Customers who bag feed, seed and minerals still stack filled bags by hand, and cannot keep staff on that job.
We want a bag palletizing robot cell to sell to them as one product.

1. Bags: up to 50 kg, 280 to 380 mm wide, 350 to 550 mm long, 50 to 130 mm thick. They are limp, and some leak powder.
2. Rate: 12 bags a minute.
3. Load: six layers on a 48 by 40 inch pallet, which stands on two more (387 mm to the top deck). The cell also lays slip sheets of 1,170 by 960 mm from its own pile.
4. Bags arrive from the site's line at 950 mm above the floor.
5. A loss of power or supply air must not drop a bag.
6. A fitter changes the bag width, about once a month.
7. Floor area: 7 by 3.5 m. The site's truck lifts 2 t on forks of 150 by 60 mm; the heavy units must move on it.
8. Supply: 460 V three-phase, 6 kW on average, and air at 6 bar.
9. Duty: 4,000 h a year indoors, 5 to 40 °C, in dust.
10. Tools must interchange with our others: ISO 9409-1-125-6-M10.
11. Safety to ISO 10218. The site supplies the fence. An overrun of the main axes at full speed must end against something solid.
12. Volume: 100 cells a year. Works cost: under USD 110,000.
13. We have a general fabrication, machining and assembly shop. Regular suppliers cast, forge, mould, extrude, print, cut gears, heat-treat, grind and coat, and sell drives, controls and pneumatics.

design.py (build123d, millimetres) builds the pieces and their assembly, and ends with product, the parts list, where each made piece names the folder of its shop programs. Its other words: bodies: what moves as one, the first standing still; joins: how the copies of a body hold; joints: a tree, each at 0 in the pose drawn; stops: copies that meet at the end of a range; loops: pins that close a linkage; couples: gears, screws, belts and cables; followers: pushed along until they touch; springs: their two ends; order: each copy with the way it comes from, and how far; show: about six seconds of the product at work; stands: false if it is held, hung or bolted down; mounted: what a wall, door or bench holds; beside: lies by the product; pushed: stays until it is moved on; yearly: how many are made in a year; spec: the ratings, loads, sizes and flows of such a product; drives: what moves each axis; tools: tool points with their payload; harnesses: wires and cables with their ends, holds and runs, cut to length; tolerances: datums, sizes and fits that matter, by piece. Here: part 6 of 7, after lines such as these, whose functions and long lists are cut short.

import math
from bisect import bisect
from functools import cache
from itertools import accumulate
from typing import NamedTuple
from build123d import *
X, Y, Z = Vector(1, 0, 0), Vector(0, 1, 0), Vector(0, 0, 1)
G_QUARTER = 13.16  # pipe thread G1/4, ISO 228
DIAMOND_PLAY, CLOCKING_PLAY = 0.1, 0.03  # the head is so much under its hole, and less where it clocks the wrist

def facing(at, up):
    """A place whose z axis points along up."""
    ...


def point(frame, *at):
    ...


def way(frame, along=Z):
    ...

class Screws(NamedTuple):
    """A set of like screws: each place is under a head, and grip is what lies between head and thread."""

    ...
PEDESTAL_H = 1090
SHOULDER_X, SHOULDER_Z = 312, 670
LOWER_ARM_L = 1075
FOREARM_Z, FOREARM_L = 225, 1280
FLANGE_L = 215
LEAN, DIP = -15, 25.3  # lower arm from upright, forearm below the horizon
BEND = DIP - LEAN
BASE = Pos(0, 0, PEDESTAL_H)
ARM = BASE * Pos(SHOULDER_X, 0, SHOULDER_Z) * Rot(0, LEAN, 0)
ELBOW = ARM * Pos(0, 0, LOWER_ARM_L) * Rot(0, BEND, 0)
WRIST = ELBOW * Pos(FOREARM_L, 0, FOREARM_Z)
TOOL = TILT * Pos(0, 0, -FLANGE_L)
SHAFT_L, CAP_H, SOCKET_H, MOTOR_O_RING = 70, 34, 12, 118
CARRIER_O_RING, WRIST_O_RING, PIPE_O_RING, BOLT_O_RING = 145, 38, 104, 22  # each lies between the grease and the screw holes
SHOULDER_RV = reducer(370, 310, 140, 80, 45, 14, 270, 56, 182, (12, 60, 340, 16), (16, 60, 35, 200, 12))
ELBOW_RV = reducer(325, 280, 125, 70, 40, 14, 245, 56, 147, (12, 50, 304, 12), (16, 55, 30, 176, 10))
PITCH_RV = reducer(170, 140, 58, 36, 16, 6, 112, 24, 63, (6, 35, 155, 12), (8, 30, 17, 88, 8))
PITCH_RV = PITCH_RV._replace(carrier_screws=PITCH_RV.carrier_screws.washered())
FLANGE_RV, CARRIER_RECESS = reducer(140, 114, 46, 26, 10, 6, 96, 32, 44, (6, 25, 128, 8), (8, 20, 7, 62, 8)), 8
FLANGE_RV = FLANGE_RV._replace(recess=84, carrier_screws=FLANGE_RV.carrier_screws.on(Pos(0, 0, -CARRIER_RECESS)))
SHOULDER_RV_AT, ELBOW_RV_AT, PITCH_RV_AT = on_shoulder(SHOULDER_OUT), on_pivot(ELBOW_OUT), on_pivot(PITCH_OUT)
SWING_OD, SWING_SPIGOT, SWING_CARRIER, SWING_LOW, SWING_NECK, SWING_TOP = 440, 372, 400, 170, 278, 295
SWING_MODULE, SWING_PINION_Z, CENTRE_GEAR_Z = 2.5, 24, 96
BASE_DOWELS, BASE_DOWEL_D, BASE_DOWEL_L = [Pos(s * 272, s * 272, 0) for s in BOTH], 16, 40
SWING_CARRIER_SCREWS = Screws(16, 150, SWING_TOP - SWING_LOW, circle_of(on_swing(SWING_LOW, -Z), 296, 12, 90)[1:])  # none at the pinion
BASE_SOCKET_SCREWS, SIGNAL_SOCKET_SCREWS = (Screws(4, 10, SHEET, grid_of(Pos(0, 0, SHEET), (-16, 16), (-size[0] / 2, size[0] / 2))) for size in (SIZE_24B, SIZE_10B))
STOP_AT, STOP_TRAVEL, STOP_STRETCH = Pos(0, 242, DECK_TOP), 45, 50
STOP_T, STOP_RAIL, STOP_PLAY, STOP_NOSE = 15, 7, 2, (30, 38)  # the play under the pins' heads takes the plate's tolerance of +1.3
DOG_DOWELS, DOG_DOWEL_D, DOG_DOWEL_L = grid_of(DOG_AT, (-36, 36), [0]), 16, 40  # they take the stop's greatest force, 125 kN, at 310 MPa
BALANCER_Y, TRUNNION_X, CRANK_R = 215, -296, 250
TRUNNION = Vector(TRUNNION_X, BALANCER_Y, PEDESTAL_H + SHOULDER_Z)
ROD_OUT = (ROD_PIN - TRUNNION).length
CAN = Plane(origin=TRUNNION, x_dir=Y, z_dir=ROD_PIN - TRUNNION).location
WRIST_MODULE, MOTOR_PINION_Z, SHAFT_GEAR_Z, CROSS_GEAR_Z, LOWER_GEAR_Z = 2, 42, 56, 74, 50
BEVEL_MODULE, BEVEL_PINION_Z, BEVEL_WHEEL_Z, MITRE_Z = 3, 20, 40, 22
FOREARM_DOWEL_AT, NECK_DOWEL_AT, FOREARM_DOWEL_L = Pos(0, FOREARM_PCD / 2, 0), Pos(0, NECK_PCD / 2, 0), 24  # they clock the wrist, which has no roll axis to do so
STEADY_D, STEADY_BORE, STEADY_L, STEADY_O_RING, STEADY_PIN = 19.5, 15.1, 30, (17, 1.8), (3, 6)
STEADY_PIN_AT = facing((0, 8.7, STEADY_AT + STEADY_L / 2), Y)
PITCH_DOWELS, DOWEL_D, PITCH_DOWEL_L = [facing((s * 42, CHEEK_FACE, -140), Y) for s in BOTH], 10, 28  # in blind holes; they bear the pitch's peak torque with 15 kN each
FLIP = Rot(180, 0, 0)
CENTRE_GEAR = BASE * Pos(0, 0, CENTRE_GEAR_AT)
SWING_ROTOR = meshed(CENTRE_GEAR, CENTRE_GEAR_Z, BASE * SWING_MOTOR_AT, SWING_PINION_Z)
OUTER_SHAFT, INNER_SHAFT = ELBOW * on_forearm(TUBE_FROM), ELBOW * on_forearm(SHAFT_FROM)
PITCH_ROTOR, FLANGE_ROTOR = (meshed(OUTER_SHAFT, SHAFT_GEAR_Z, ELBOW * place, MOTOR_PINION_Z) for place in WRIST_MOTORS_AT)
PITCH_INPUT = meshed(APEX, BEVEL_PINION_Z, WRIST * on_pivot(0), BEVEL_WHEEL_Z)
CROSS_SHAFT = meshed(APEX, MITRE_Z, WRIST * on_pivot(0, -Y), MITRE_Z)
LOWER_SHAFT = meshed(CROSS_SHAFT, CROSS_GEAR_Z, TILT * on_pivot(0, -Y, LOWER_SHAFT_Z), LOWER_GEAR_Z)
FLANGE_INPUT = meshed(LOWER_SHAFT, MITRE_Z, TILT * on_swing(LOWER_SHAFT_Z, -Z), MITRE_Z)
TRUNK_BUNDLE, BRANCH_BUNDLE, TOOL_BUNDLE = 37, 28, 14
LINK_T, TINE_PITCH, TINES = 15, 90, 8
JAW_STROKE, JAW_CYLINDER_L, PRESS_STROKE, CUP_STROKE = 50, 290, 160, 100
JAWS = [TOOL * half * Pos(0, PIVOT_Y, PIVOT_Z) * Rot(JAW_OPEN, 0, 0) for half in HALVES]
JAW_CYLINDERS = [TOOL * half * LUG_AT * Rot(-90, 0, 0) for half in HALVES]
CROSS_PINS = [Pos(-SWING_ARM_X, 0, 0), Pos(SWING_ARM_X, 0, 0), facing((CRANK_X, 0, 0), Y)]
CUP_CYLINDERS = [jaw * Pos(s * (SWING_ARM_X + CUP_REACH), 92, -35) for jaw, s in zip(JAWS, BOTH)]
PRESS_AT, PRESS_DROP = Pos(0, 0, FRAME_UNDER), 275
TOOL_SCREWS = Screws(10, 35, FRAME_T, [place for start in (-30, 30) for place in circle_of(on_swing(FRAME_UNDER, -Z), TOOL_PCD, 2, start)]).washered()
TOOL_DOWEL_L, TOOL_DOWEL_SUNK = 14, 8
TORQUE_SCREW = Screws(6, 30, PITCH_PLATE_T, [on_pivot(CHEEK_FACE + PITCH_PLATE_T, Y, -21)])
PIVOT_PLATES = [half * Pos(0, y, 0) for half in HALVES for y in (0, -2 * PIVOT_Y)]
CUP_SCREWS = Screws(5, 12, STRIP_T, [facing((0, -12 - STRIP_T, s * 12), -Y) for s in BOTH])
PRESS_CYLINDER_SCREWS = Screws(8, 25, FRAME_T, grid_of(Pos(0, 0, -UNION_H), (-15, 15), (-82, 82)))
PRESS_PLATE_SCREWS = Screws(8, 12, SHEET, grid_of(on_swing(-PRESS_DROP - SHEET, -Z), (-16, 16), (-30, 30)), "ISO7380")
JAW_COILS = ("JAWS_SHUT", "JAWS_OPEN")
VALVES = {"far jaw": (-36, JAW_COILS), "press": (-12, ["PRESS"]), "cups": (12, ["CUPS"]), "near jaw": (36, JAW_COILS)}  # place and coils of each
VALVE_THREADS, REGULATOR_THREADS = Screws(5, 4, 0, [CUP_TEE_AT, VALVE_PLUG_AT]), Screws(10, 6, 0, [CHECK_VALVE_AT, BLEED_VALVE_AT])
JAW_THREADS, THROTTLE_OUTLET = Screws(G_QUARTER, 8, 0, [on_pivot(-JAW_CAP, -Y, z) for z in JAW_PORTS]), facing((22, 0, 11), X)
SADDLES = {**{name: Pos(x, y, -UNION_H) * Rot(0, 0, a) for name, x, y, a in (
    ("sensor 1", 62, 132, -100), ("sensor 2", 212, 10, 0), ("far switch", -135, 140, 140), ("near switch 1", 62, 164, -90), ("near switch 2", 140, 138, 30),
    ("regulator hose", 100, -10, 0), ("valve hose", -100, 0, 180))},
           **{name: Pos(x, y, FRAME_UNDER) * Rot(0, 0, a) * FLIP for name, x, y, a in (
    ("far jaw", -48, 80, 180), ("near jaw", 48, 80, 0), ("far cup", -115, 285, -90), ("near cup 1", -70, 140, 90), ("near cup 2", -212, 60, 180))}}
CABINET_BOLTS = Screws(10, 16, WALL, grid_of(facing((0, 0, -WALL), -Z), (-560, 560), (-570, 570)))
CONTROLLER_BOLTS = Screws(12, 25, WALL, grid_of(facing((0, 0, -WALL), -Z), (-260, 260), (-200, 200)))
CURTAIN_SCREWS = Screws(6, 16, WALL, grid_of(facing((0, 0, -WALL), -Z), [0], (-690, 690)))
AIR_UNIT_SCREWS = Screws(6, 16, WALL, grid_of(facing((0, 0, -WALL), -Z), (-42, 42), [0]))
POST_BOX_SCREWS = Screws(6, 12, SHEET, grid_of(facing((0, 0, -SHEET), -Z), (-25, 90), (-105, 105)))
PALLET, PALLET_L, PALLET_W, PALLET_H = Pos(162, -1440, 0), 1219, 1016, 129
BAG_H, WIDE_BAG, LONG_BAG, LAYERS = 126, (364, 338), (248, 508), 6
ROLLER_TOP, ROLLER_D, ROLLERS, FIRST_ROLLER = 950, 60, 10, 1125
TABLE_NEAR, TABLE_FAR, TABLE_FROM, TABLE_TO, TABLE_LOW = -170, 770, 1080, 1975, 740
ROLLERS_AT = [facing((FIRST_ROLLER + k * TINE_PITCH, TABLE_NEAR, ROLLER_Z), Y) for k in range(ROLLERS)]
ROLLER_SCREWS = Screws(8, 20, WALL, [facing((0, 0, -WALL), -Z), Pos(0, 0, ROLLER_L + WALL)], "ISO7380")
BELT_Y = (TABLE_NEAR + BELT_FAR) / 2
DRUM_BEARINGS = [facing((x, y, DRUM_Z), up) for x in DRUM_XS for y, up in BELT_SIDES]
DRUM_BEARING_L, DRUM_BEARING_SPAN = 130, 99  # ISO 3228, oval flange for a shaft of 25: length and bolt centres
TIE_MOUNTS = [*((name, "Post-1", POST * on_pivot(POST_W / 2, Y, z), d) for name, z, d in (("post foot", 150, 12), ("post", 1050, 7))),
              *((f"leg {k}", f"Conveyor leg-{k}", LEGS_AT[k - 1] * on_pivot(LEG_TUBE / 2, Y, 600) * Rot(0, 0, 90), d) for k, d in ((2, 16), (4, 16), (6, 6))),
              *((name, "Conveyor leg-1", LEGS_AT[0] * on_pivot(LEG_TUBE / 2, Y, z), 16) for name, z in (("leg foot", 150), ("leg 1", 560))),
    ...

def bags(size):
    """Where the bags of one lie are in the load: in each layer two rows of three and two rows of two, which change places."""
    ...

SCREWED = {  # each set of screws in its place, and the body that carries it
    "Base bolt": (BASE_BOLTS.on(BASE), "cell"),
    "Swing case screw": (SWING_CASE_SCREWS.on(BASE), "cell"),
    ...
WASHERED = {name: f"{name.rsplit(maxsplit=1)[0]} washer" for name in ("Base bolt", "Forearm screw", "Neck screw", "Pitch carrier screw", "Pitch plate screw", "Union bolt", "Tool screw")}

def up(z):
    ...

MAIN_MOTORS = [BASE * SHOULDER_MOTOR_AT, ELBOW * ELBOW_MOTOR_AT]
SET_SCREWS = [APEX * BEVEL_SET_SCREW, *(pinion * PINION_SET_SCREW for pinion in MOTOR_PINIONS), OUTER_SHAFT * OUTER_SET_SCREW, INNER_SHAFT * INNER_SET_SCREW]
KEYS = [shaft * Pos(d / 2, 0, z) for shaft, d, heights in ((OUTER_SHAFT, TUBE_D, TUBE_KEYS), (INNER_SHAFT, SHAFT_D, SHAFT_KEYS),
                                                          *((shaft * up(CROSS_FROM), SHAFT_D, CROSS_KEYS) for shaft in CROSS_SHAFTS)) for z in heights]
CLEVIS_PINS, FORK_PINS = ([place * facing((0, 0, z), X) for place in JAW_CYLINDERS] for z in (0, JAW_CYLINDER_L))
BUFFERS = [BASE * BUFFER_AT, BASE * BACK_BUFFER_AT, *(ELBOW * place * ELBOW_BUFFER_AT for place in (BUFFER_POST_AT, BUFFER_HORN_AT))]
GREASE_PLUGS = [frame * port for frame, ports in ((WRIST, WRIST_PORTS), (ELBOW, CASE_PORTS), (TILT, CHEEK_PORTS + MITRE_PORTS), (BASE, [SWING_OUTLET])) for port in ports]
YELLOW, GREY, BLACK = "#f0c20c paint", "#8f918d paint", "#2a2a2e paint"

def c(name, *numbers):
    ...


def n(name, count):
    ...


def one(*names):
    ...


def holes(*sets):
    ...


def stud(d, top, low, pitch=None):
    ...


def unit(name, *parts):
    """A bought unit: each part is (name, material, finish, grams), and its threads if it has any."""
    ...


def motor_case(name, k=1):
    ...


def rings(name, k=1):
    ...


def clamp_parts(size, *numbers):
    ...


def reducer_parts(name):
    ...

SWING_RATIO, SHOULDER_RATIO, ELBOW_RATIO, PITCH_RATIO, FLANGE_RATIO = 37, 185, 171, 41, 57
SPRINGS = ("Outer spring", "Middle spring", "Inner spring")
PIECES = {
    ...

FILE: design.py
    **{f"{name} O-ring": {"bought": f"ORING {d}x3"} for name, d in (
        ("Swing", 385), ("Pipe", PIPE_O_RING), ("Bolt", BOLT_O_RING), ("Carrier", CARRIER_O_RING), ("Wrist", WRIST_O_RING), ("Motor", MOTOR_O_RING),
        ("Shoulder", SHOULDER_RV.o_ring[0]), ("Elbow", ELBOW_RV.o_ring[0]), ("Pitch", PITCH_RV.o_ring[0]), ("Flange", FLANGE_RV.o_ring[0]))},
    **unit("grease nipple M10, DIN 71412 A", ("Grease nipple", "steel", "zinc steel", 9, stud(10, 0, -7))),
    **unit("rubber stop buffer 40 x 14 with M8 stud", ("Buffer", "rubber NR", "black rubber", 40, stud(8, 0, -14))),
    **unit("split cable grommet 50, for a bundle of 28", ("Cable gland", "rubber NBR", "black rubber", 35)),
    **unit("split cable grommet 50, bore 42", ("Cable grommet", "rubber NBR", "black rubber", 20)),
    **unit("blanking plug 16.5", ("Port plug", "LDPE", "grey plastic", 2)),
    **unit("heavy-duty bulkhead connector 24B, 690 V, with five motor modules of 4 x 40 A (to 6 mm2), a brake module of 12 x 10 A and a screen clamp frame",
           ("Base socket", "aluminium", "aluminium", 330, holes(BASE_SOCKET_SCREWS))),
    **unit("heavy-duty bulkhead connector 10B, 42 poles, 250 V, 10 A", ("Signal socket", "aluminium", "aluminium", 170, holes(SIGNAL_SOCKET_SCREWS))),
    **unit("bulkhead push-in fitting 8, M16 x 1", ("Air inlet", "brass", "nickel", 40, stud(16, 14, 0, 1))),
    **unit("encoder battery box with four D cells, 6 V", ("Battery box", "ABS", "black plastic", 680)),
    **unit("rotary union for ISO 9409-1-125, one air passage and 12 slip rings",
           ("Rotary union rotor", "aluminium", BLACK, 2600, holes(TOOL_SCREWS)), ("Rotary union stator", "aluminium", BLACK, 400, holes(TORQUE_SCREW))),
    "Set screw": {"bought": "ISO4026 M8x8"}, "Grease plug": {"bought": "ISO4026 M8x8"},
    "Tool dowel": {"bought": f"ISO2338 {DOWEL_D}x{TOOL_DOWEL_L}"}, "Leg nut": {"bought": "ISO4032 M8"}, "Tail nut": {"bought": "ISO4032 M10"},
    "Base dowel": {"bought": f"ISO2338 {BASE_DOWEL_D}x{BASE_DOWEL_L}"},
    **unit(f"hardened diamond locating pin, shank {BASE_DOWEL_D} m6 with a vent flat, head {BASE_DOWEL_D - DIAMOND_PLAY}, {BASE_DOWEL_L} long", ("Base diamond pin", "steel", "ground steel", 50)),
    **unit(f"hardened diamond locating pin, shank {DOWEL_D} m6 with a vent flat, head {DOWEL_D - DIAMOND_PLAY}, {TOOL_DOWEL_L} long", ("Tool diamond pin", "steel", "ground steel", 7)),
    **unit(f"hardened dowel pin ISO 8734 {DOWEL_D} m6 x {PITCH_DOWEL_L}, with a vent flat", ("Pitch dowel", "steel", "ground steel", 17)),
    **unit(f"hardened dowel pin ISO 8734 {DOG_DOWEL_D} m6 x {DOG_DOWEL_L}, with a vent flat", ("Dog dowel", "steel", "ground steel", 62)),
    **unit(f"hardened diamond locating pin, shank {DOWEL_D} m6 with a vent flat, head {DOWEL_D - CLOCKING_PLAY}, {FOREARM_DOWEL_L} long", ("Forearm dowel", "steel", "ground steel", 12)),
    **unit("cylinder pivot pin 12 m6 x 68 with two circlip grooves", ("Clevis pin", "steel", "ground steel", 60)),
    **unit("rod fork pin 16 m6 x 40 with two circlip grooves", ("Fork pin", "steel", "ground steel", 62)),
    **unit("spacer bush 12.2 x 20 x 8", ("Clevis spacer", "PA6", "black plastic", 2)),
    **{name: {"bought": what, "material": "spring steel", "finish": "blackened steel", "grams": grams, "flexible": True} for name, what, grams in (
        ("Cross circlip", "bore circlip DIN 472 35 x 1.5, groove 37 x 1.6", 3.5), ("Shaft circlip", "bore circlip DIN 472 55 x 2, groove 58 x 2.15", 8.3),
        ("Pin circlip", "shaft circlip DIN 471 12 x 1, groove 11.5 x 1.1", 0.5), ("Fork circlip", "shaft circlip DIN 471 16 x 1, groove 15.2 x 1.1", 0.7),
        ("Tube circlip", "shaft circlip DIN 471 30 x 1.5, groove 28.6 x 1.6", 3.3))},
    **unit("washer DIN 440 R 6.6 x 22 x 2", ("Gear washer", "steel", "zinc steel", 5)),
    **unit("bulkhead nut M16 x 1", ("Air inlet nut", "brass", "nickel", 5, [{**stud(16, 5, 0, 1)[0], "male": False}])),
    "Steady O-ring": {"bought": "ORING {}x{}".format(*STEADY_O_RING)},
    **unit("spring pin ISO 8752 {} x {}".format(*STEADY_PIN), ("Steady pin", "spring steel", "blackened steel", 0.2)),
    "Guide band": {"bought": "PTFE guide band 9.7 x 1.5, cut to length", "material": "PTFE", "finish": "#7a5a3a plastic", "grams": 36, "flexible": True},
    **{name: piece for size, bundle in (("Trunk", TRUNK_BUNDLE), ("Branch", BRANCH_BUNDLE), ("Tool", TOOL_BUNDLE))
       for name, piece in unit(f"slit rubber cable grommet sleeve, bore {bundle}", (f"{size} liner", "rubber NBR", "black rubber", bundle / 3)).items()},
    **unit("self-gripping edge grommet strip for 10 plate", ("Pedestal edging", "rubber EPDM", "black rubber", 60)),
    **unit("self-gripping edge grommet strip for 6 plate", ("Stand edging", "rubber EPDM", "black rubber", 30)),
    **unit("self-gripping edge grommet strip for 3 plate", ("Panel edging", "rubber EPDM", "black rubber", 20)),
    **unit("spring pin ISO 8752 6 x 45", ("Spring pin", "spring steel", "blackened steel", 6)),
    **unit("ISO air cylinder 50 x 50 with clevis, rod fork and switches, 1178 N at 6 bar", ("Jaw cylinder", "aluminium", "aluminium", 1250, holes(JAW_THREADS)),
           ("Jaw cylinder rod", "steel", "chrome", 650)),
    **unit("guided air cylinder 40 x 160, 754 N at 6 bar", ("Press cylinder", "aluminium", "#55565a paint", 3200, holes(PRESS_CYLINDER_SCREWS.within(PRESS_AT))),
           ("Press cylinder slide", "steel", "chrome", 1800, holes(PRESS_PLATE_SCREWS))),
    **unit("vacuum lifting cylinder 16 x 100 with ejector", ("Cup cylinder", "aluminium", "aluminium", 160, holes(CUP_SCREWS)), ("Cup cylinder rod", "steel", "chrome", 90)),
    **unit("bellows suction cup 52", ("Suction cup", "rubber NBR", "#1f5fb8 rubber", 30)),
    **unit("valve terminal with two detented double-solenoid and two single-solenoid 5/2 valves, 24 V 1 W, and a regulator plate for the press",
           ("Valve terminal", "aluminium", "aluminium", 800, holes(VALVE_THREADS))),
    **unit("push-in tee fitting M5, for two hoses 6", ("Cup tee", "PBT", "black plastic", 8, stud(5, 0, -4))),
    **unit("blanking screw M5 with seal", ("Valve plug", "brass", "nickel", 2, stud(5, 0, -4))),
    **unit("non-return valve M10 with push-in inlet 6", ("Check valve", "brass", "nickel", 16, stud(10, 0, -6))),
    **unit("residual pressure release valve M10, with push button", ("Bleed valve", "brass", "nickel", 25, stud(10, 0, -6))),
    **unit("one-way exhaust throttle G1/4, swivel elbow with push-in outlet 6", ("Throttle", "PBT", "black plastic", 30, stud(G_QUARTER, 0, -8))),
    **unit("air pressure regulator with gauge", ("Regulator", "PA6", "black plastic", 300, holes(REGULATOR_THREADS))),
    **unit("screw-on cable tie saddle 23 x 12, for M4", ("Saddle", "PA6", "black plastic", 1)),
    **unit("laser distance sensor 24 V, 50 to 1000 mm, with switch output", ("Sheet sensor", "PA6", "#77787a plastic", 180)),
    **unit("male-female spacer M3 x 10", ("Standoff", "brass", "brass", 2, stud(3, -10, -16) + holes(Screws(3, 4, 0, [Pos()])))),
    **unit("two-door control cabinet 48 x 48 x 12 in, with isolator, breakers, fused 24 V supply, drives and safety relays",
           ("Cabinet", "steel", GREY, 105000, holes(CABINET_BOLTS)), ("Cabinet door", "steel", GREY, 12000), ("Cabinet handle", "zinc", GREY, 300)),
    **unit("robot controller unit 460 V with five servo drives, relays, stop switches and pendant", ("Controller", "steel", BLACK, 110000, holes(CONTROLLER_BOLTS)),
           ("Controller door", "steel", "#a9aaa6 paint", 7000), ("Controller panel", "ABS", "black plastic", 2500), ("Stop button", "PA6", "red plastic", 50),
           ("Start button", "PA6", "green plastic", 20), ("Panel button", "PA6", "white plastic", 20)),
    **unit("safety light curtain sensor unit 1420, type 4, with switch outputs", ("Light curtain", "aluminium", "#d9b81c paint", 2200, holes(CURTAIN_SCREWS)), ("Curtain window", "acrylic", "#4a3410 plastic", 90)),
    **unit("air service unit G1/2: lockable exhausting shut-off valve, filter regulator, lubricator and pressure switch", ("Air unit", "aluminium", "aluminium", 2600, holes(AIR_UNIT_SCREWS)),
           ("Shutoff knob", "PA6", "red plastic", 60), ("Regulator cap", "PA6", "black plastic", 60), ("Sight dome", "PC", "white plastic", 30)),
    **unit("operator box 230 x 270 x 165 with emergency stop, start and reset switches", ("Operator box", "steel", GREY, 4000, holes(POST_BOX_SCREWS)),
           ("Operator stop", "PA6", "red plastic", 50), ("Operator button", "PA6", "white plastic", 20)),
    **unit("emergency stop switch in its box, two contacts", ("Stop box", "PC", "yellow plastic", 160), ("Infeed stop", "PA6", "red plastic", 50)),
    **unit("grooved conveyor roller 60 x 940 with bearings and rubber sleeve", ("Roller axle", "steel", "zinc steel", 1700, holes(ROLLER_SCREWS)),
           ("Roller", "steel", "zinc steel", 2100), ("Roller sleeve", "PVC", "#47443f plastic", 420)),
    **unit("motor roller 60 x 940, 24 V 50 W, 4 N m", ("Motor roller axle", "steel", "zinc steel", 2900, holes(ROLLER_SCREWS)),
           ("Motor roller", "steel", "zinc steel", 2100), ("Motor roller sleeve", "PVC", "#47443f plastic", 420)),
    **unit("round drive belt 6 mm, endless, 315 long", ("Round belt", "TPU", "grey rubber", 11)),
    **unit("PVC conveyor belt 660 wide, laced with a hinge pin", ("Conveyor belt", "rubber", "#2f6452 rubber", 7000)),
    **unit("conveyor drive pulley 110 x 666 with keyed shaft", ("Head drum", "steel", "zinc steel", 12000)),
    **unit("conveyor tail pulley 110 x 666 with shaft", ("Tail drum", "steel", "zinc steel", 11500)),
    **unit(f"two-bolt flange bearing unit, bore 25, with holes for M10 bolts {DRUM_BEARING_SPAN} apart", ("Drum bearing housing", "cast iron", BLACK, 450), ("Drum bearing insert", "steel", "blackened steel", 190)),
    **unit("worm gear motor with hollow shaft, 460 V 0.37 kW, 25 N m, 115 rpm", ("Gearmotor", "aluminium", "#4b4c48 paint", 9500), ("Gearmotor shaft", "steel", "steel", 600)),
    **unit("side guide bracket with clamp knob, for a 14 rod", ("Guide bracket", "PA6", "black plastic", 400)),
    **unit("weld-on steel cable tie mount 28 x 28", ("Tie mount", "steel", GREY, 14)),
    **unit("diffuse photocell 24 V with swivel lens and background suppression, 100 to 1000 mm, cut-off set to 520", ("Photocell", "ABS", "#5a5b58 plastic", 90)),
    **{name: {"bought": what, "material": material, "finish": finish, "grams": grams, "prop": True} for name, what, material, finish, grams in (
        ("Pallet", "stringer pallet 48 x 40 in", "pine", "#c99e70 paint", 18000), ("Slip sheets", "pile of slip sheets", "card", "#d8bf9c paint", 45000),
        ("Bag", "filled bag", "LDPE", "#2c5290 plastic", 15000), ("Crosswise bag", "filled bag, lying crosswise", "LDPE", "#2c5290 plastic", 15000))},
    **{name: {"bought": f"{s.kind} M{s.m}x{s.length}"} for name, (s, *_) in SCREWED.items()},
    **{washer: {"bought": f"ISO7089 M{SCREWED[screw][0].m}"} for screw, washer in WASHERED.items()},
}

SIDES, IDLERS = ("far", "near"), range(1, ROLLERS)


def share(name, count, k):
    """The copies that belong to the far (0) or the near (1) jaw."""
    return c(name, *range(k * count + 1, (k + 1) * count + 1))


BODIES = {
    "cell": [],
    "swing stop": one("Stop slide", "Stop nose"),
    "turret": one("Turret", "Swing reducer carrier", "Swing O-ring", "Cable pipe", "Centre bearing inner ring", "Pipe seal", "Stop dog", "Shoulder reducer case")
    + one("Pipe O-ring", "Shoulder O-ring", "Pinion bearing outer ring") + n("Buffer", 2) + c("Grease plug", 10) + n("Bolt O-ring", len(SWING_CARRIER_SCREWS.places))
    + motor_case("Swing motor") + motor_case("Arm motor") + n("Motor O-ring", 2) + n("Trunnion pin", 2) + n("Dog dowel", 2) + n("Grease nipple", 2) + clamp_parts("Trunk", 2),
    "centre gear": one("Centre gear", "Swing reducer input", "Centre bearing outer ring"),
    "swing rotor": one("Swing motor rotor", "Swing pinion", "Pinion bearing inner ring"),
    "shoulder rotor": one("Arm motor rotor", "Shoulder reducer input"),
    "balancer": one("Balancer tube", "Balancer end", "Balancer lid", "Rod bush", "Breather", *SPRINGS) + n("Trunnion bush", 2),
    "balancer rod": one("Balancer rod", "Balancer piston", "Rod eye", "Eye bearing", "Guide band") + n("Eye seal", 2),
    "lower arm": one("Lower arm", "Shoulder reducer carrier", "Elbow reducer carrier", "Rod pin") + n("Shoulder cover", 2) + n("Elbow cover", 2) + n("Carrier O-ring", 2)
    + one("Cable gland", "Cable grommet") + c("Grease nipple", 3, 4, 5, 6, 9),
    "forearm": one("Elbow housing", "Elbow reducer case", "Harness plate", "Forearm", "Shaft seal", "Wrist body", "Pitch reducer case", "Pitch bearing inner ring")
    + motor_case("Arm motor", 2) + motor_case("Wrist motor") + motor_case("Wrist motor", 2) + c("Motor O-ring", 3, 4, 5) + c("Grease nipple", 7, 8)
    + n("Shaft bearing outer ring", 2) + n("Cross bearing outer ring", 2) + clamp_parts("Tool", 1, 2) + clamp_parts("Branch") + n("Grease plug", 5)
    + one("Elbow O-ring", "Pitch O-ring", "Shaft circlip", "Cross circlip", "Buffer post", "Buffer horn", "Neck seal", "Seal sleeve") + c("Buffer", 3, 4) + n("Forearm dowel", 2),
    "elbow rotor": ["Arm motor rotor-2", "Elbow reducer input-1"],
    "pitch rotor": one("Wrist motor rotor", "Motor pinion") + c("Set screw", 2),
    "flange rotor": ["Wrist motor rotor-2", "Motor pinion-2", "Set screw-3"],
    "outer shaft": one("Outer shaft", "Outer shaft gear", "Bevel pinion", "Steady bush", "Steady pin", "Tube circlip") + c("Set screw", 1, 4) + n("Key", 2)
    + n("Steady O-ring", 2) + n("Needle bearing", 2) + n("Shaft bearing inner ring", 2),
    "inner shaft": one("Inner shaft", "Inner shaft gear", "Mitre gear", "Thrust sleeve", "Thrust bearing") + c("Key", 3, 4) + c("Set screw", 5),
    "pitch input": one("Pitch reducer input", "Bevel wheel"),
    "cross shaft": one("Cross shaft", "Cross gear", "Gear spacer", "Gear shim", "Gear washer") + c("Mitre gear", 2) + c("Key", 5, 6) + n("Cross bearing inner ring", 2),
    "wrist": one("Tilting housing", "Pitch plate", "Wrist cover", "Pitch reducer carrier", "Pitch bearing outer ring", "Pitch seal", "Flange reducer case", "Rotary union stator")
    + c("Cross bearing outer ring", 3, 4) + clamp_parts("Tool", 3) + c("Cross circlip", 2) + one("Flange O-ring", "Wrist O-ring") + c("Grease plug", 6, 7, 8, 9) + n("Pitch dowel", 2),
    "lower shaft": ["Cross shaft-2", "Lower gear-1", "Gear spacer-2", "Gear shim-2", "Gear washer-2", "Mitre gear-3"] + c("Key", 7, 8) + c("Cross bearing inner ring", 3, 4),
    "flange input": ["Flange reducer input-1", "Mitre gear-4"],
    "gripper": one("Tool flange", "Flange reducer carrier", "Rotary union rotor", "Gripper plate", "Press cylinder", "Valve terminal", "Tool board",
                   "Valve hood", "Regulator", "Sheet sensor", "Cup tee", "Valve plug", "Check valve", "Bleed valve") + n("Saddle", len(SADDLES))
    + [copy for name in ("Gripper end", "Gripper guard", "Side plate", "Cylinder lug", "Hood side", "Clevis pin") for copy in n(name, 2)]
    + [copy for name in ("Hanger", "Pivot plate", "Pivot bush", "Standoff", "Pin circlip", "Clevis spacer") for copy in n(name, 4)] + c("Tool dowel") + n("Tool diamond pin", 2) + c("Wrist O-ring", 2),
    "press": one("Press cylinder slide", "Press plate"),
    **{f"{side} {body}": copies for k, side in enumerate(SIDES) for body, copies in {
        "jaw": [copy for name, count in (("Jaw shaft", 1), ("Swing arm", 2), ("Jaw spacer", 2), ("Crank", 1), ("Spring pin", 3), ("Tine bar", 1), ("Tine", TINES),
                                         ("Cup strip", 1), ("Cup cylinder", 1), ("Fork pin", 1), ("Fork circlip", 2)) for copy in share(name, count, k)],
        "cylinder": c("Jaw cylinder", k + 1) + share("Throttle", 2, k),
        "piston": c("Jaw cylinder rod", k + 1), "cup": c("Cup cylinder rod", k + 1) + c("Suction cup", k + 1)}.items()},
    **{f"roller {k}": c("Roller", k) + c("Roller sleeve", k) for k in IDLERS},
    f"roller {ROLLERS}": one("Motor roller", "Motor roller sleeve"),
    "head drum": one("Head drum", "Drum key", "Gearmotor shaft") + c("Drum bearing insert", 1, 2),
    "tail drum": one("Tail drum") + c("Drum bearing insert", 3, 4),
}
for screw, (screw_set, *carriers) in SCREWED.items():
    for index, carrier in enumerate(carriers):
        BODIES[carrier] += share(screw, len(screw_set.places) // len(carriers), index)
for screw, washer in WASHERED.items():
    BODIES[SCREWED[screw][1]] += n(washer, len(SCREWED[screw][0].places))


def joint(moves, on, place, span=None, name=None, kind="hinge"):
    return {"name": name or moves, "type": kind, "on": on, "moves": moves, "at": place.position, "axis": way(place), **({"range": list(span)} if span else {})}


def rod_travel(lean):
    return round((point(ARM * Rot(0, lean - LEAN, 0), -CRANK_R, BALANCER_Y, 0) - TRUNNION).length - ROD_OUT, 1)


SHOULDER_RANGE, ELBOW_RANGE, PITCH_RANGE = (-60, 76), (-160, 70), (-125, 125)  # the elbow's is against the lower arm: 366 against the horizon
JOINTS = [
    joint("turret", "cell", BASE * up(SWING_TOP), (-180, 180), "swing"),
    joint("lower arm", "turret", BASE * SHOULDER_RV_AT, [a - LEAN for a in SHOULDER_RANGE], "shoulder"),
    joint("forearm", "lower arm", ELBOW * ELBOW_RV_AT, [a - BEND for a in ELBOW_RANGE], "elbow"),
    joint("wrist", "forearm", WRIST * PITCH_RV_AT, [a + DIP for a in (PITCH_RANGE[0] - 90, PITCH_RANGE[1] - 90)], "pitch"),
    joint("gripper", "wrist", TOOL, (-360, 360), "flange"),
    joint("centre gear", "turret", CENTRE_GEAR), joint("swing rotor", "turret", SWING_ROTOR),
    joint("shoulder rotor", "turret", MAIN_MOTORS[0]), joint("elbow rotor", "forearm", MAIN_MOTORS[1]),
    joint("pitch input", "forearm", PITCH_INPUT), joint("outer shaft", "forearm", OUTER_SHAFT), joint("pitch rotor", "forearm", PITCH_ROTOR),
    joint("flange input", "wrist", FLANGE_INPUT), joint("lower shaft", "wrist", LOWER_SHAFT), joint("cross shaft", "forearm", CROSS_SHAFT),
    joint("inner shaft", "forearm", INNER_SHAFT), joint("flange rotor", "forearm", FLANGE_ROTOR),
    joint("balancer", "turret", facing(TRUNNION, Y)),
    joint("swing stop", "cell", BASE * STOP_AT * facing((0, 0, STOP_T / 2), X), (-STOP_TRAVEL, STOP_TRAVEL), kind="slide"),
    joint("balancer rod", "balancer", CAN, (rod_travel(0), rod_travel(SHOULDER_RANGE[1])), kind="slide"),
    joint("press", "gripper", TOOL * PRESS_AT * FLIP, (0, PRESS_STROKE), kind="slide"),
    *(each for side, jaw, cylinder, cup in zip(SIDES, JAWS, JAW_CYLINDERS, CUP_CYLINDERS) for each in (
        joint(f"{side} cylinder", "gripper", cylinder * facing((0, 0, 0), X)),
        joint(f"{side} piston", f"{side} cylinder", cylinder, (0, JAW_STROKE), kind="slide"),
        joint(f"{side} jaw", "gripper", jaw * facing((0, 0, 0), -X)),
        joint(f"{side} cup", f"{side} jaw", cup * FLIP, (0, CUP_STROKE), kind="slide"))),
    *(joint(f"roller {k}", "cell", place) for k, place in enumerate(ROLLERS_AT, 1)),
    joint("head drum", "cell", DRUM_BEARINGS[1]), joint("tail drum", "cell", DRUM_BEARINGS[3]),
]


def geared(follows, drive, ratio, *between):
    return {"follows": follows, "drive": drive, "ratio": ratio, "between": list(between)}


def reduced(follows, drive, ratio, part):
    return {**geared(follows, drive, ratio, *one(f"{drive.title()} reducer input", f"{drive.title()} reducer {part}")), "unit": True}


COUPLES = [
    reduced("centre gear", "swing", SWING_RATIO, "carrier"),
    geared("swing rotor", "centre gear", -CENTRE_GEAR_Z / SWING_PINION_Z, "Swing pinion-1", "Centre gear-1"),
    reduced("shoulder rotor", "shoulder", SHOULDER_RATIO, "carrier"),
    reduced("elbow rotor", "elbow", -ELBOW_RATIO, "carrier"),
    reduced("pitch input", "pitch", PITCH_RATIO, "carrier"),
    geared("outer shaft", "pitch input", BEVEL_WHEEL_Z / BEVEL_PINION_Z, "Bevel pinion-1", "Bevel wheel-1"),
    geared("pitch rotor", "outer shaft", -SHAFT_GEAR_Z / MOTOR_PINION_Z, "Motor pinion-1", "Outer shaft gear-1"),
    reduced("flange input", "flange", -FLANGE_RATIO, "carrier"),
    geared("lower shaft", "flange input", -1, "Mitre gear-3", "Mitre gear-4"),
    geared("cross shaft", "lower shaft", -LOWER_GEAR_Z / CROSS_GEAR_Z, "Cross gear-1", "Lower gear-1"),  # a planet, which the pitch turns too
    geared("inner shaft", "cross shaft", 1, "Mitre gear-1", "Mitre gear-2"),
    geared("flange rotor", "inner shaft", -SHAFT_GEAR_Z / MOTOR_PINION_Z, "Motor pinion-2", "Inner shaft gear-1"),
    *({"follows": f"roller {k}", "drive": f"roller {k + 1}", "between": [BODIES[f"roller {j}"][0] for j in (k, k + 1)], "belt": f"Round belt-{k}"} for k in IDLERS[::-1]),
    {"follows": "tail drum", "drive": "head drum", "between": one("Tail drum", "Head drum"), "belt": "Conveyor belt-1"},
]

DRIVES = [
    *({"joint": name, "by": c(f"{motor} stator", k) + c(f"{motor} rotor", k), "rated": rated, "peak": 2.5 * rated, "speed": speed, "brake": True, **more}
      for name, motor, k, rated, speed, more in (
          ("swing", "Swing motor", 1, 3800, 130, {}), ("shoulder", "Arm motor", 1, 4400, 110, {}), ("elbow", "Arm motor", 2, 3100, 120, {}),
          ("pitch", "Wrist motor", 1, 490, 170, {}), ("flange", "Wrist motor", 2, 260, 360, {"with": "pitch"}))),
    {"joint": "press", "by": one("Press cylinder", "Press cylinder slide"), "rated": 160, "peak": 188, "speed": 400},  # at 1.5 bar
    *({"joint": f"{side} piston", "by": c("Jaw cylinder", k) + c("Jaw cylinder rod", k), "rated": 990, "peak": 1178, "speed": 250} for k, side in enumerate(SIDES, 1)),
    *({"joint": f"{side} cup", "by": c("Cup cylinder", k) + c("Cup cylinder rod", k), "rated": 70, "peak": 120, "speed": 250} for k, side in enumerate(SIDES, 1)),
    {"joint": f"roller {ROLLERS}", "by": one("Motor roller axle", "Motor roller"), "rated": 2.5, "peak": 4, "speed": 1140},
    {"joint": "head drum", "by": one("Gearmotor", "Gearmotor shaft"), "rated": 25, "peak": 50, "speed": 690},
]


def joined(how, copies, *others):
    """Each of the copies is joined to the like-numbered copy of each other list, or to its only copy."""
    return [[copy, other[k * len(other) // len(copies)], how] for other in others for k, copy in enumerate(copies)]


BUSH_PLATES = (4, 1, 2, 3)  # the pivot plate of each bush
LOAD = [(f"{name}-{k}", size, at) for name, size in (("Bag", WIDE_BAG), ("Crosswise bag", LONG_BAG)) for k, at in enumerate(bags(size), 1)]
# The flanges of forearm, wrist body and wrist cover are closed with liquid gasket, which is left out
JOINS = [
    *joined("snap", n("Cross circlip", 2) + c("Shaft circlip"), one("Wrist body", "Tilting housing", "Wrist body")), *joined("snap", c("Tube circlip"), c("Outer shaft")),
    *joined("snap", n("Pin circlip", 4) + n("Fork circlip", 4), n("Clevis pin", 2) + n("Fork pin", 2)),
    *joined("press", c("Steady pin"), c("Outer shaft")), *joined("weld", c("Stop nose"), c("Stop slide")), *joined("weld", n("Jack lug", 2), n("Take up plate", 2)),
    *joined("clamp", n("Pedestal edging", 2) + one("Stand edging", "Panel edging"), n("Pedestal end", 2) + one("Stand back", "Connector panel")),
    *(join for size, count in (("Trunk", 4), ("Branch", 1), ("Tool", 3)) for join in joined("clamp", n(f"{size} clamp", count), n(f"{size} liner", count))),
    *joined("weld", n("Pedestal pocket", 2) + n("Pedestal end", 2) + n("Pedestal side", 2), c("Pedestal foot")),
    *joined("weld", n("Pedestal end", 2), c("Pedestal top"), c("Pedestal side", 1), c("Pedestal side", 2), c("Clamp bar")),
    *joined("weld", c("Cable shelf"), c("Pedestal end")), *joined("weld", n("Link channel", 2), c("Link plate")),
    *joined("weld", n("Stand pocket", 2) + c("Stand back"), c("Stand foot")),
    *joined("weld", one("Near side", "Far side") + n("Stand rib", 2), c("Stand foot"), c("Stand back")),
    *joined("weld", one("Post foot", "Post bracket"), c("Post")),
    *joined("weld", n("Rack foot", 4), n("Rack leg", 4)), *joined("weld", c("Sheet stop"), c("Rack rail")),
    *joined("weld", n("Conveyor leg", 6), n("Conveyor foot", 6), n("Table beam", 2) + c("Belt beam")),
    *joined("weld", n("Table beam", 2) + c("End stop"), c("Comb frame"), c("Guard frame")),
    *joined("weld", n("Belt frame", 2), c("Belt beam"), c("Belt bed")), *joined("weld", c("Belt frame"), c("Comb frame")),
    *joined("weld", c("Conveyor leg", 5, 6), c("Leg brace")), *joined("weld", c("Bridge rib"), c("Bridge")),
    *joined("weld", n("Guide rod", 4), n("Rod pad", 4)), *joined("clamp", n("Guide bracket", 4), n("Guide rod", 4)),
    *joined("weld", n("Tie mount", len(TIE_MOUNTS)), [mount[1] for mount in TIE_MOUNTS]),
    *joined("press", n("Drum bearing insert", 4), one("Head drum", "Tail drum")),
    *joined("weld", n("Base cover end", 2), c("Base cover")), *joined("snap", n("Port plug", 6), n("Base cover end", 2)),
    *joined("weld", n("Hood side", 2), c("Valve hood")), *joined("weld", c("Balancer end"), c("Balancer tube")),
    *joined("press", n("Trunnion bush", 2), c("Balancer tube")),
    *joined("press", one("Rod bush", "Eye bearing", "Pipe seal", "Shaft seal", "Bevel wheel", "Tool diamond pin"),
            one("Balancer lid", "Rod eye", "Turret", "Forearm", "Pitch reducer input", "Tool flange")),
    *joined("press", n("Eye seal", 2) + one("Base dowel", "Base diamond pin") + n("Pitch dowel", 2) + c("Tool dowel") + c("Tool diamond pin", 2),
            one("Rod eye", "Pedestal top", "Tilting housing", "Gripper plate")),
    *joined("press", one("Neck seal", "Seal sleeve"), c("Wrist body")), *joined("press", c("Pitch seal"), c("Tilting housing")),
    *joined("press", n("Forearm dowel", 2), one("Elbow housing", "Forearm")), *joined("press", n("Dog dowel", 2), c("Turret")),
    *joined("press", rings("Pinion bearing"), one("Swing pinion", "Turret")),
    *joined("press", rings("Centre bearing") + rings("Pitch bearing"), one("Cable pipe", "Centre gear", "Wrist body", "Tilting housing")),
    *joined("snap", one("Cable gland", "Cable grommet"), *(c("Shoulder cover", k) + c("Elbow cover", k) for k in (1, 2))),
    *joined("press", c("Bevel pinion") + n("Needle bearing", 2) + n("Shaft bearing inner ring", 2), c("Outer shaft")),
    *joined("press", n("Shaft bearing outer ring", 2), one("Forearm", "Wrist body")),
    *joined("press", n("Mitre gear", 4), c("Inner shaft") + n("Cross shaft", 2) + c("Flange reducer input")),
    *joined("press", n("Cross bearing inner ring", 4), n("Cross shaft", 2)),
    *joined("press", n("Cross bearing outer ring", 4), one("Wrist body", "Tilting housing")),
    *joined("press", n("Pivot bush", 4), c("Pivot plate", *BUSH_PLATES)),
    *joined("press", n("Clevis pin", 2) + n("Fork pin", 2), n("Cylinder lug", 2) + n("Crank", 2)),
    *joined("press", n("Spring pin", 6), n("Jaw shaft", 2)), *joined("press", n("Suction cup", 2), n("Cup cylinder rod", 2)),
    *joined("rests", c("Pallet", 2, 3) + one("Slip sheets", "Conveyor belt") + c("Bag", 6 * LAYERS + 1), n("Pallet", 2) + one("Rack deck", "Belt bed", "Conveyor belt")),
    *([copy, "Pallet-3", "rests"] for copy in n("Bag", 6) + n("Crosswise bag", 4)),
    *([upper, lower, "rests"] for upper, a, p in LOAD for lower, b, q in LOAD if p[2] - q[2] == BAG_H and all(abs(p[i] - q[i]) < (a[i] + b[i]) / 2 - 90 for i in (0, 1))),
]


def put(copies, side=None, travel=60):
    return [{"put": copies, **({"from": side, "travel": travel} if side else {})}]


def each(copies, sides, travel=60):
    return [step for copy, side in zip(copies, sides) for step in put([copy], side, travel)]


def led(copy, *path):
    return [{"put": [copy], "path": list(path)}]


def group(name, *steps):
    return [{"group": name, "steps": [step for some in steps for step in some]}]


def fit(name, side, travel=60):
    return put([f"@{name}"], side, travel)


def stack(name):
    """A screw, after its washer if it has one."""
    return [WASHERED[name], name] if name in WASHERED else [name]


def fasten(*names, half=None):
    """The screws of each set, those that point the same way in one step."""
    steps = []
    for name in names:
        screws, ways = SCREWED[name][0], {}
        for k, place in enumerate(screws.places):
            if half in (None, 2 * k // len(screws.places)):
                ways.setdefault(tuple(round(v, 6) for v in way(place)), []).append(k + 1)
        steps += [step for side, numbers in ways.items() for part in stack(name) for step in put(c(part, *numbers), side, screws.length + 2)]
    return steps


def reach_in(name, aside):
    """Screws that are brought over their holes from the side, one by one."""
    screws = SCREWED[name][0]
    middle = sum((place.position for place in screws.places), Vector()) / len(screws.places)
    return [step for k, place in enumerate(screws.places, 1) for part in stack(name)
            for step in led(f"{part}-{k}", way(place) * (screws.length + 8), (place.position - middle).normalized() * aside)]


def nuts(name, screw, off, onward):
    return [step for k, place in enumerate(SCREWED[screw][0].backs, 1) for step in led(f"{name}-{k}", way(place) * off, onward)]


def set_screw(k):
    return put(c("Set screw", k), way(SET_SCREWS[k - 1]), 120)


def plugs(*numbers):
    return each(c("Grease plug", *numbers), [way(GREASE_PLUGS[k - 1]) for k in numbers], 20)


def buffers(*numbers):
    return each(c("Buffer", *numbers), [way(BUFFERS[k - 1]) for k in numbers], 20)


def clamp_steps(size, side, *numbers, travel=60):
    return [step for part in ("clamp", "liner", "clamp cap") for step in put(c(f"{size} {part}", *numbers), side, travel)]


def tie_mounts(hosts):
    return [step for k, (_, host, place, _) in enumerate(TIE_MOUNTS, 1) if host.startswith(hosts) for step in put(c("Tie mount", k), way(place), 40)]


def wound(*copies):
    return [{"put": [copy], "in_place": "wound"} for copy in copies]


def key(k, *onward):
    return led(f"Key-{k}", way(KEYS[k - 1], X) * 8, *onward)


def motor_group(name, motor, k, ring, side, *more):
    return group(name, put(motor_case(motor, k) + c(f"{motor} rotor", k)), put(c("Motor O-ring", ring), side, 90), *more)


def jaw_group(k):
    along, down = way(JAWS[k], X), way(JAWS[k], -Z)
    pair = lambda name, travel: each(share(name, 2, k), (-along, along), travel)
    return group(f"{SIDES[k]} jaw", put(c("Jaw shaft", k + 1)), put(c("Crank", k + 1), -along, 170), pair("Hanger", 100), pair("Swing arm", 70), pair("Jaw spacer", 60),
                 each(share("Spring pin", 3, k), [way(JAWS[k] * pin) for pin in CROSS_PINS]),
                 put(c("Tine bar", k + 1), down), fasten("Bar screw", half=k), put(share("Tine", TINES, k), down), fasten("Tine screw", half=k))


def cup_steps(k):
    out = way(JAWS[k], Y)
    return [*group(f"{SIDES[k]} cup", put(c("Cup cylinder", k + 1) + c("Cup cylinder rod", k + 1)), put(c("Suction cup", k + 1), way(JAWS[k], -Z)),
                   put(c("Cup strip", k + 1), -out), fasten("Cup cylinder screw", half=k)), *fit(f"{SIDES[k]} cup", out), *fasten("Strip screw", half=k)]


AHEAD, DRAWN = way(ELBOW, X), way(CAN)  # along the forearm, and along the balancer's rod
ORDER = [step for steps in (
    # pedestal
    put(c("Pedestal foot")), put(n("Pedestal pocket", 2), Z), tie_mounts("Pedestal"),
    put(n("Pedestal end", 2), Z, 100), put(c("Clamp bar"), Y, 340), each(n("Pedestal side", 2), (-Y, Y)), put(c("Pedestal top"), Z),
    put(one("Cable shelf", "Link plate"), -X), tie_mounts("Cable shelf"), fasten("Link plate bolt"),
    wound(*n("Pedestal edging", 2)), led("Earth screw-2", X * 60, Y * 200, X * 900), put(one("Base dowel", "Base diamond pin"), Z),
    # swing axis
    group("turret", put(c("Turret")), put(c("Pipe seal"), -Z, 90), buffers(1, 2), each(n("Grease nipple", 2), (Z, -Y), 20), plugs(10), put(n("Dog dowel", 2), -Z), put(c("Stop dog"), -Z), fasten("Dog screw")),
    group("stop slide", put(c("Stop slide")), put(c("Stop nose"), Z)),
    group("base", put(c("Base")), fit("stop slide", Z), put(n("Stop pin", 2), Z, 90), put(c("Earth screw", 4), -X), put(reducer_parts("Swing"), Z), fasten("Swing case screw"),
          put(c("Centre gear"), Z), fasten("Centre gear screw"), put(rings("Centre bearing"), Z), put(c("Pipe O-ring"), -Z, 200), put(c("Cable pipe"), -Z, 380), fasten("Pipe screw"),
          put(c("Swing O-ring") + n("Bolt O-ring", len(SWING_CARRIER_SCREWS.places)), Z), fit("turret", Z, 100), fasten("Swing carrier screw")),
    fit("base", Z), reach_in("Base bolt", 400),
    group("connector panel", put(c("Connector panel")), put(one("Base socket", "Signal socket", "Air inlet") + c("Earth screw", 5), -Z), put(c("Air inlet nut"), Z),
          fasten("Base socket screw", "Signal socket screw"), wound("Panel edging-1")), fit("connector panel", -X, 100),
    group("swing pinion", put(c("Swing pinion")), put(rings("Pinion bearing"), Z, 150)),
    motor_group("swing motor", "Swing motor", 1, 1, -Z, fit("swing pinion", -Z, 90), put(c("Swing draw screw"), -Z, 160)), fit("swing motor", Z, 600), fasten("Swing motor screw"),
    # shoulder and balancer
    group("shoulder reducer", put(reducer_parts("Shoulder")[:2]), put(c("Shoulder O-ring"), -Y)), fit("shoulder reducer", Y, 180), fasten("Shoulder case screw"),
    motor_group("shoulder motor", "Arm motor", 1, 2, Y, put(c("Shoulder reducer input"), Y, 90), put(c("Shoulder draw screw"), Y, 140)),
    fit("shoulder motor", -Y, 260), fasten("Shoulder motor screw"),
    put(c("Carrier O-ring"), Y), put(c("Lower arm"), Y, 100), fasten("Shoulder carrier screw"), put(c("Grease nipple", 3, 4, 5, 6), Y, 140),
    group("piston", put(c("Balancer rod")), put(c("Balancer piston"), -DRAWN), fasten("Piston screw"), wound("Guide band-1")),
    group("lid", put(c("Balancer lid")), put(one("Rod bush", "Breather"), DRAWN)),
    group("balancer", put(c("Balancer tube")), put(c("Balancer end"), -DRAWN), each(n("Trunnion bush", 2), (-Y, Y)), fit("piston", DRAWN, 450),
          put(one(*SPRINGS), DRAWN, 480), fit("lid", DRAWN, 90), fasten("Balancer lid screw"), put(c("Rod eye"), DRAWN), put(c("Eye bearing"), Y), each(n("Eye seal", 2), (-Y, Y))),
    fit("balancer", -DRAWN, 500), each(n("Trunnion pin", 2), (-Y, Y), 100), put(c("Rod pin"), Y, 105), fasten("Trunnion screw", "Rod pin screw"), put(c("Grease nipple", 9), Y),
    # elbow
    motor_group("elbow motor", "Arm motor", 2, 3, Y, put(c("Elbow reducer input"), Y, 90), put(c("Elbow draw screw"), Y, 140)),
    group("elbow reducer", put(reducer_parts("Elbow")[:2]), put(c("Elbow O-ring"), -Y)),
    group("elbow", put(c("Elbow housing")), put(c("Harness plate"), -Y, 220), fasten("Harness plate screw"), plugs(4, 5),
          put(c("Grease nipple", 7, 8), -Y), fit("elbow reducer", Y, 150), fasten("Elbow case screw"),
          fit("elbow motor", -Y, 320), fasten("Elbow motor screw"), put(c("Carrier O-ring", 2), Y)),
    fit("elbow", -Y), fasten("Elbow carrier screw"),
    # forearm and wrist
    group("steady bush", put(c("Steady bush")), each(n("Steady O-ring", 2), (-AHEAD, AHEAD), 20)),
    group("outer shaft", put(c("Outer shaft")), fit("steady bush", AHEAD, 560), put(c("Steady pin"), way(OUTER_SHAFT * STEADY_PIN_AT), 20), each(n("Needle bearing", 2), (-AHEAD, AHEAD)),
          put(c("Tube circlip"), AHEAD, 70), put(rings("Shaft bearing", 2), AHEAD), key(2)),
    group("bevel pinion", put(c("Bevel pinion")), set_screw(1)), group("cross shaft", put(c("Cross shaft")), key(5)), group("lower shaft", put(c("Cross shaft", 2)), key(7)),
    group("pitch reducer", put(reducer_parts("Pitch")), put(c("Pitch O-ring"), -Y), put(c("Bevel wheel"), -Y)),
    group("flange reducer", put(reducer_parts("Flange")), put(c("Flange O-ring"), Z), put(c("Mitre gear", 4), Z)),
    group("tilting housing", put(c("Tilting housing")), put(rings("Pitch bearing"), Y), put(c("Pitch seal"), Y), put(c("Mitre gear", 3), -Z, 120), fit("lower shaft", -Y, 100),
          put(rings("Cross bearing", 3), -Y, 70), put(c("Gear spacer", 2), -Y), put(rings("Cross bearing", 4), -Y, 70), put(c("Cross circlip", 2), -Y), put(c("Gear shim", 2), -Y),
          key(8, Y * -40), each(["Lower gear-1", "Gear washer-2", "Gear screw-2"], [-Y] * 3),
          fit("flange reducer", -Z, 90), fasten("Flange case screw"), put(c("Wrist O-ring", 2), -Z), put(c("Tool flange"), -Z), fasten("Flange carrier screw"), plugs(6, 7, 8, 9)),
    group("forearm tube", put(c("Forearm")), put(c("Forearm dowel", 2), AHEAD)),
    group("forearm", put(c("Wrist body")), fit("outer shaft", -AHEAD, 170), each(one("Shaft circlip", "Neck seal"), [-AHEAD] * 2, 1010), led("@bevel pinion", AHEAD * 60, Y * 130), plugs(1, 2, 3),
          fit("forearm tube", -AHEAD, 920), reach_in("Neck screw", 200), put(c("Shaft seal"), -AHEAD, 90), put(rings("Shaft bearing"), -AHEAD, 90), key(1), put(c("Outer shaft gear"), -AHEAD), set_screw(4),
          put(c("Inner shaft"), -AHEAD, 1100), led("Thrust bearing-1", AHEAD * 40, Y * 120), led("Thrust sleeve-1", AHEAD * 40, Y * 120), key(4, Y * 120),
          led("Mitre gear-1", AHEAD * 25, Y * 120), key(3), put(c("Inner shaft gear"), -AHEAD),
          set_screw(5), led("Mitre gear-2", AHEAD * 25, Y * 130), fit("cross shaft", -Y), put(rings("Cross bearing"), -Y, 70), put(c("Gear spacer"), -Y), put(rings("Cross bearing", 2), -Y, 70),
          put(c("Cross circlip"), -Y), put(c("Seal sleeve"), -Y),
          fit("pitch reducer", Y), fasten("Pitch case screw"), fit("tilting housing", -Y, 230), put(n("Pitch dowel", 2) + c("Wrist O-ring"), Y), put(c("Pitch plate"), Y), fasten("Pitch carrier screw", "Pitch plate screw"),
          put(c("Gear shim"), -Y), key(6, Y * -40), each(one("Cross gear", "Gear washer", "Gear screw"), [-Y] * 3), put(c("Wrist cover"), -Y), fasten("Wrist cover screw")),
    put(c("Forearm dowel"), AHEAD), fit("forearm", AHEAD, 120), reach_in("Forearm screw", 200),
    motor_group("pitch motor", "Wrist motor", 1, 4, AHEAD, put(c("Motor pinion"), AHEAD, 90), set_screw(2)),
    motor_group("flange motor", "Wrist motor", 2, 5, AHEAD, put(c("Motor pinion", 2), AHEAD, 90), set_screw(3)),
    fit("pitch motor", -AHEAD, 90), fit("flange motor", -AHEAD, 90), put(n("Wrist motor screw", 8), -AHEAD, 400),
    # the clamps close on the arm's harness; those in base and pedestal are reached through the near hatch
    *(led(copy, Z * -730, Y * -450) for copy in clamp_parts("Trunk") + n("Base clamp screw", 2)), clamp_steps("Trunk", -Y, 4, travel=450), put(n("Axis clamp screw", 2), -Y, 450),
    clamp_steps("Trunk", Y, 2, travel=120), fasten("Turret clamp screw"), clamp_steps("Branch", Y), fasten("Elbow clamp screw"),
    clamp_steps("Tool", Y, 1, 2, 3), fasten("Forearm clamp screw", "Wrist clamp screw"),
    put(one("Buffer post", "Buffer horn"), Y, 200), fasten("Buffer post screw", "Buffer horn screw"), buffers(3, 4),
    # covers
    put(n("Shoulder cover", 2) + n("Elbow cover", 2), Y), fasten("Shoulder cover screw", "Elbow cover screw"), put(one("Cable gland", "Cable grommet"), Y),
    group("base cover", put(c("Base cover")), each(n("Base cover end", 2), (-Y, Y)), put(n("Port plug", 3), -Y), put(c("Port plug", 4, 5, 6), Y),
          put(c("Battery box"), Z, 80), fasten("Battery box screw")),
    fit("base cover", -X, 160), fasten("Base cover screw"),
    # gripper
    jaw_group(0), jaw_group(1),
    *(group(f"pivot {k}", put(c("Pivot plate", k)), put(c("Pivot bush", bush), way(PIVOT_PLATES[k - 1], -X))) for bush, k in enumerate(BUSH_PLATES, 1)),
    *(group(f"{side} cylinder", put(c("Jaw cylinder", k + 1) + c("Jaw cylinder rod", k + 1)), put(share("Throttle", 2, k), Z, 20)) for k, side in enumerate(SIDES)),
    group("gripper", put(c("Gripper plate")), each(n("Saddle", len(SADDLES)), map(way, SADDLES.values()), 20), fasten("Saddle screw"),
          put(one("Valve terminal", "Regulator", "Sheet sensor") + n("Standoff", 4) + c("Tool dowel") + c("Tool diamond pin", 2), Z), put(c("Tool board"), Z), fasten("Valve screw", "Regulator screw", "Board screw"),
          put(one("Cup tee", "Valve plug"), -Z, 20), put(c("Bleed valve"), X, 20), put(c("Check valve"), Y, 20),
          put(one("Press cylinder", "Press cylinder slide"), -Z), put(n("Cylinder lug", 2), -Z), fasten("Press cylinder screw", "Lug screw"),
          *(fit(f"{side} cylinder", -Z) for side in SIDES), put(n("Clevis spacer", 4), -Z), each(n("Clevis pin", 2), (-X, X), 80),
          fit("far jaw", -Z), fit("near jaw", -Z), fasten("Hanger screw"), each(n("Fork pin", 2), (X, -X)),
          each(n("Pin circlip", 4) + n("Fork circlip", 4), [way(pin) * s for pin in CLEVIS_PINS + FORK_PINS for s in (1, -1)], 30),
          *(fit(f"pivot {k}", way(place, X)) for k, place in enumerate(PIVOT_PLATES, 1)), each(n("Gripper end", 2), (X, -X)),
          fasten("Gripper end screw", "Pivot plate screw"), each(n("Side plate", 2), (-Y, Y)), fasten("Side plate screw")),
    put(c("Tool diamond pin"), -Z), put(one("Rotary union rotor", "Rotary union stator"), -Z), fasten("Union bolt", "Union screw"), fit("gripper", -Z), fasten("Tool screw"),
    put(c("Press plate"), -Z), fasten("Press plate screw"), cup_steps(0), cup_steps(1), each(n("Gripper guard", 2), (Y, -Y)), fasten("Guard screw"),
    group("valve hood", put(c("Valve hood")), each(n("Hood side", 2), (-Y, Y))), fit("valve hood", Z, 90), fasten("Hood screw"),
    # cabinet stand and post
    put(c("Stand foot"), Z), put(n("Stand pocket", 2), Z), put(c("Stand back"), Z, 100), each(one("Near side", "Far side"), (-Y, Y)), put(n("Stand rib", 2), X),
    tie_mounts("Stand"), wound("Stand edging-1"), put(c("Earth screw"), -X, 520),
    put(one("Cabinet", "Cabinet handle") + n("Cabinet door", 2), -X, 520), fasten("Cabinet bolt"),
    put(one("Controller", "Controller door", "Controller panel", "Start button") + n("Stop button", 3) + n("Panel button", 2), -X, 520), fasten("Controller bolt"),
    *(put(c("Light curtain", k) + c("Curtain window", k), -Y) for k in (1, 2)), put(one("Air unit", "Shutoff knob", "Sight dome") + n("Regulator cap", 2), -Y),
    put(c("Curtain guard"), -Y), fasten("Curtain screw", "Curtain guard screw", "Air unit screw"),
    clamp_steps("Trunk", Z, 3), fasten("Shelf clamp screw"), each(n("Link channel", 2), (Y, -Y), 300), fasten("Link bolt"),
    put(c("Post foot"), Z), put(c("Post"), Z), put(c("Post bracket"), -X), tie_mounts("Post"),
    put(one("Operator box", "Operator stop") + n("Operator button", 2), -X), fasten("Operator box screw"),
    # conveyors
    put(n("Conveyor foot", 6), Z), put(n("Conveyor leg", 6), Z), tie_mounts("Conveyor"), put(c("Leg brace"), X, 80), put(n("Table beam", 2) + c("Belt beam"), Z), tie_mounts("Table"),
    each(one("Comb frame", "Guard frame", "End stop", "Belt frame"), (-Y, Y, -X, -Y)),
    put(c("Belt bed"), Z), put(c("Belt frame", 2), Y, 150), *(each(n(name, 2), (-Y, Y)) for name in ("Take up plate", "Jack lug")),
    group("rollers", put(one("Motor roller axle", "Motor roller", "Motor roller sleeve")),
          *(put(c("Roller axle", k) + c("Roller", k) + c("Roller sleeve", k), -X) + wound(f"Round belt-{k}") for k in IDLERS[::-1])),  # each belt is stretched over the rollers' ends
    led("@rollers", Z * 52, Y * -130, Z * 200), fasten("Roller screw"), put(n("Photocell", 2), Z), fasten("Photocell screw"), put(c("Earth screw", 3), Y),
    put(one("Head drum", "Tail drum"), Z, 120), each(n("Nip bar", 2), (Z, -Z), 220), fasten("Nip bar screw"), put(one("Stop box", "Infeed stop"), Y), fasten("Stop box screw"),
    *(put(c("Drum bearing housing", k) + c("Drum bearing insert", k), way(place), 140) for k, place in enumerate(DRUM_BEARINGS, 1)), fasten("Drum bearing screw"),
    fasten("Tail bolt"), nuts("Tail nut", "Tail bolt", 12, Z * 100), wound("Conveyor belt-1"), each(n("Drum guard", 2), (-Y, Y)), fasten("Frame plate screw", "Jack screw"),
    put(c("Drum key"), X), put(one("Gearmotor", "Gearmotor shaft"), Y, 140), fasten("Gearmotor screw"),
    *(group(f"{side} guide", put(c("Guide rail", k + 1)), put(share("Rod pad", 2, k), Y * s), put(share("Guide rod", 2, k), Y * s), fasten("Rail screw", half=k),
            put(share("Guide bracket", 2, k), Y * s, 200)) + fit(f"{side} guide", Y * s, 200)
      for k, (side, s) in enumerate(zip(SIDES, (1, -1)))),
    fasten("Guide screw"), put(c("Bridge"), Z, 100), put(one("Bridge rib", "Floor duct"), Z), fasten("Bridge screw"), each(n("Hatch", 2), (-Y, Y)), fasten("Hatch screw"),
    # sheet stand and load
    put(n("Rack foot", 4), Z), put(n("Rack leg", 4), Z), put(n("Rack rail", 2), Z, 400), put(c("Rack deck"), Z, 400), fasten("Leg bolt"), nuts("Leg nut", "Leg bolt", 200, Z * -200), put(c("Sheet stop"), X),
    put(c("Slip sheets"), Z, 340), put(c("Pallet stop"), Z), each(n("Pallet", 3), [Z] * 3, 80),
    *(put(share("Bag", 6, layer) + share("Crosswise bag", 4, layer), Z) for layer in range(LAYERS)), put(c("Bag", 6 * LAYERS + 1), Z, 140),
) for step in steps]


def reach(x, y, z):
    """The joint values that bring the level tool flange to a point, with the gripper in line with the conveyor."""
    out, high = math.hypot(x, y) - SHOULDER_X, z + FLANGE_L - PEDESTAL_H - SHOULDER_Z
    span, upper = math.hypot(out, high), math.hypot(FOREARM_L, FOREARM_Z)
    corner = lambda a, b, opposite: math.degrees(math.acos((a * a + b * b - opposite ** 2) / (2 * a * b)))
    swing = math.degrees(math.atan2(y, x))
    shoulder = math.degrees(math.atan2(out, high)) - corner(LOWER_ARM_L, span, upper) - LEAN
    elbow = 90 + math.degrees(math.atan2(FOREARM_Z, FOREARM_L)) - corner(LOWER_ARM_L, upper, span) - BEND
    return {"swing": swing, "shoulder": shoulder, "elbow": elbow, "pitch": -shoulder - elbow, "flange": -swing}


def grip(shut):
    return {"far piston": JAW_STROKE * shut, "near piston": JAW_STROKE * shut, "press": PRESS_STROKE * shut}


PICK = (FIRST_ROLLER + 4 * TINE_PITCH, BELT_Y)
BAG_OFFSET = PICK[0] - TABLE_FROM - WIDE_BAG[0] / 2
PLACE = (PALLET.position.X - 380 + BAG_OFFSET, PALLET.position.Y - 100)
SHOW = [{"move": move, "seconds": seconds} for move, seconds in (
    ({**reach(*PICK, 1680), "head drum": 540, f"roller {ROLLERS}": 900}, 0.9), (reach(*PICK, 1482), 0.5), (grip(1), 0.4), (reach(*PICK, 1600), 0.3), (reach(*PICK, 2350), 0.6),
    (reach(*PLACE, 2350), 1.2), (reach(*PLACE, 1755), 0.6), (grip(0), 0.4), (reach(*PLACE, 2500), 0.6), (reach(*TOOL.position), 1.2))]

# Supply: 460 V three-phase, 16 A, from the cabinet's isolator to the controller and, through a contactor, to the belt's gear motor (1 A).
# 24 V, 10 A from the cabinet's supply: motor roller (2.5 A), pressure switch, light curtain, operator box and the infeed's stop box.
# Each channel of a stop button has its own pulsed feed and return, so that a short between cores trips it.
# Curtain and stop buttons drop the cabinet's safety relays, which cut the conveyors and, by the safety link, open both channels of the controller's stop and fence inputs;
# the controller's own stop buttons come back the same way. The signal link tells the robot of a bag and of low air, and holds the rollers while it picks.
# The cabinet has a 16 A breaker for the controller, a motor breaker for the belt, and fuses of 4 A for the roller and 2 A for the sensors.
# The light curtain's mirrors and the fence belong to the site
# Controller: one amplifier channel (400 V; 16 A and 40 A peak for the arm's motors, 5 A and 15 A peak for the wrist's), one brake output (90 V, 0.4 A) and one serial
# encoder input (5 V, 0.3 A) for each axis, and 24 V, 0.5 A with four outputs and three inputs for the gripper. Its stop and fence inputs cut the amplifier.
# Screened robot cables carry them to the base's power and signal sockets. Each motor's earth core is as large as its phases; the encoders' supply cores of 0.5 mm2
# lose 0.16 V over the longest way. The encoders' battery cores (6 V) leave their jackets behind the signal socket and meet the battery's lead in two crimped splices.
# Air: 6 bar from the service unit. The jaw valves stay where they were last set, and a non-return valve keeps their air, so that neither a power cut nor a burst
# supply hose moves a jaw or drops a bag; exhaust throttles hold a stroke to 0.3 s. For service the bleed valve empties the gripper, and the regulator's gauge shows that it has.
BOARD_PLUGS = {"J1": ("+24V", "GND", *JAW_COILS, "PRESS", "CUPS", "SHEET", "FAR_SHUT", "NEAR_SHUT"), "J2": (*(coil for _, coils in VALVES.values() for coil in coils), "GND"),
               "J3": ("+24V_FUSED", "GND", "SHEET"), "J4": ("+24V_FUSED", "FAR_SHUT", "+24V_FUSED", "NEAR_SHUT")}
COLOURS = ("white", "brown", "green", "yellow", "grey", "pink", "blue", "red", "black", "violet", "grey-pink", "red-blue")
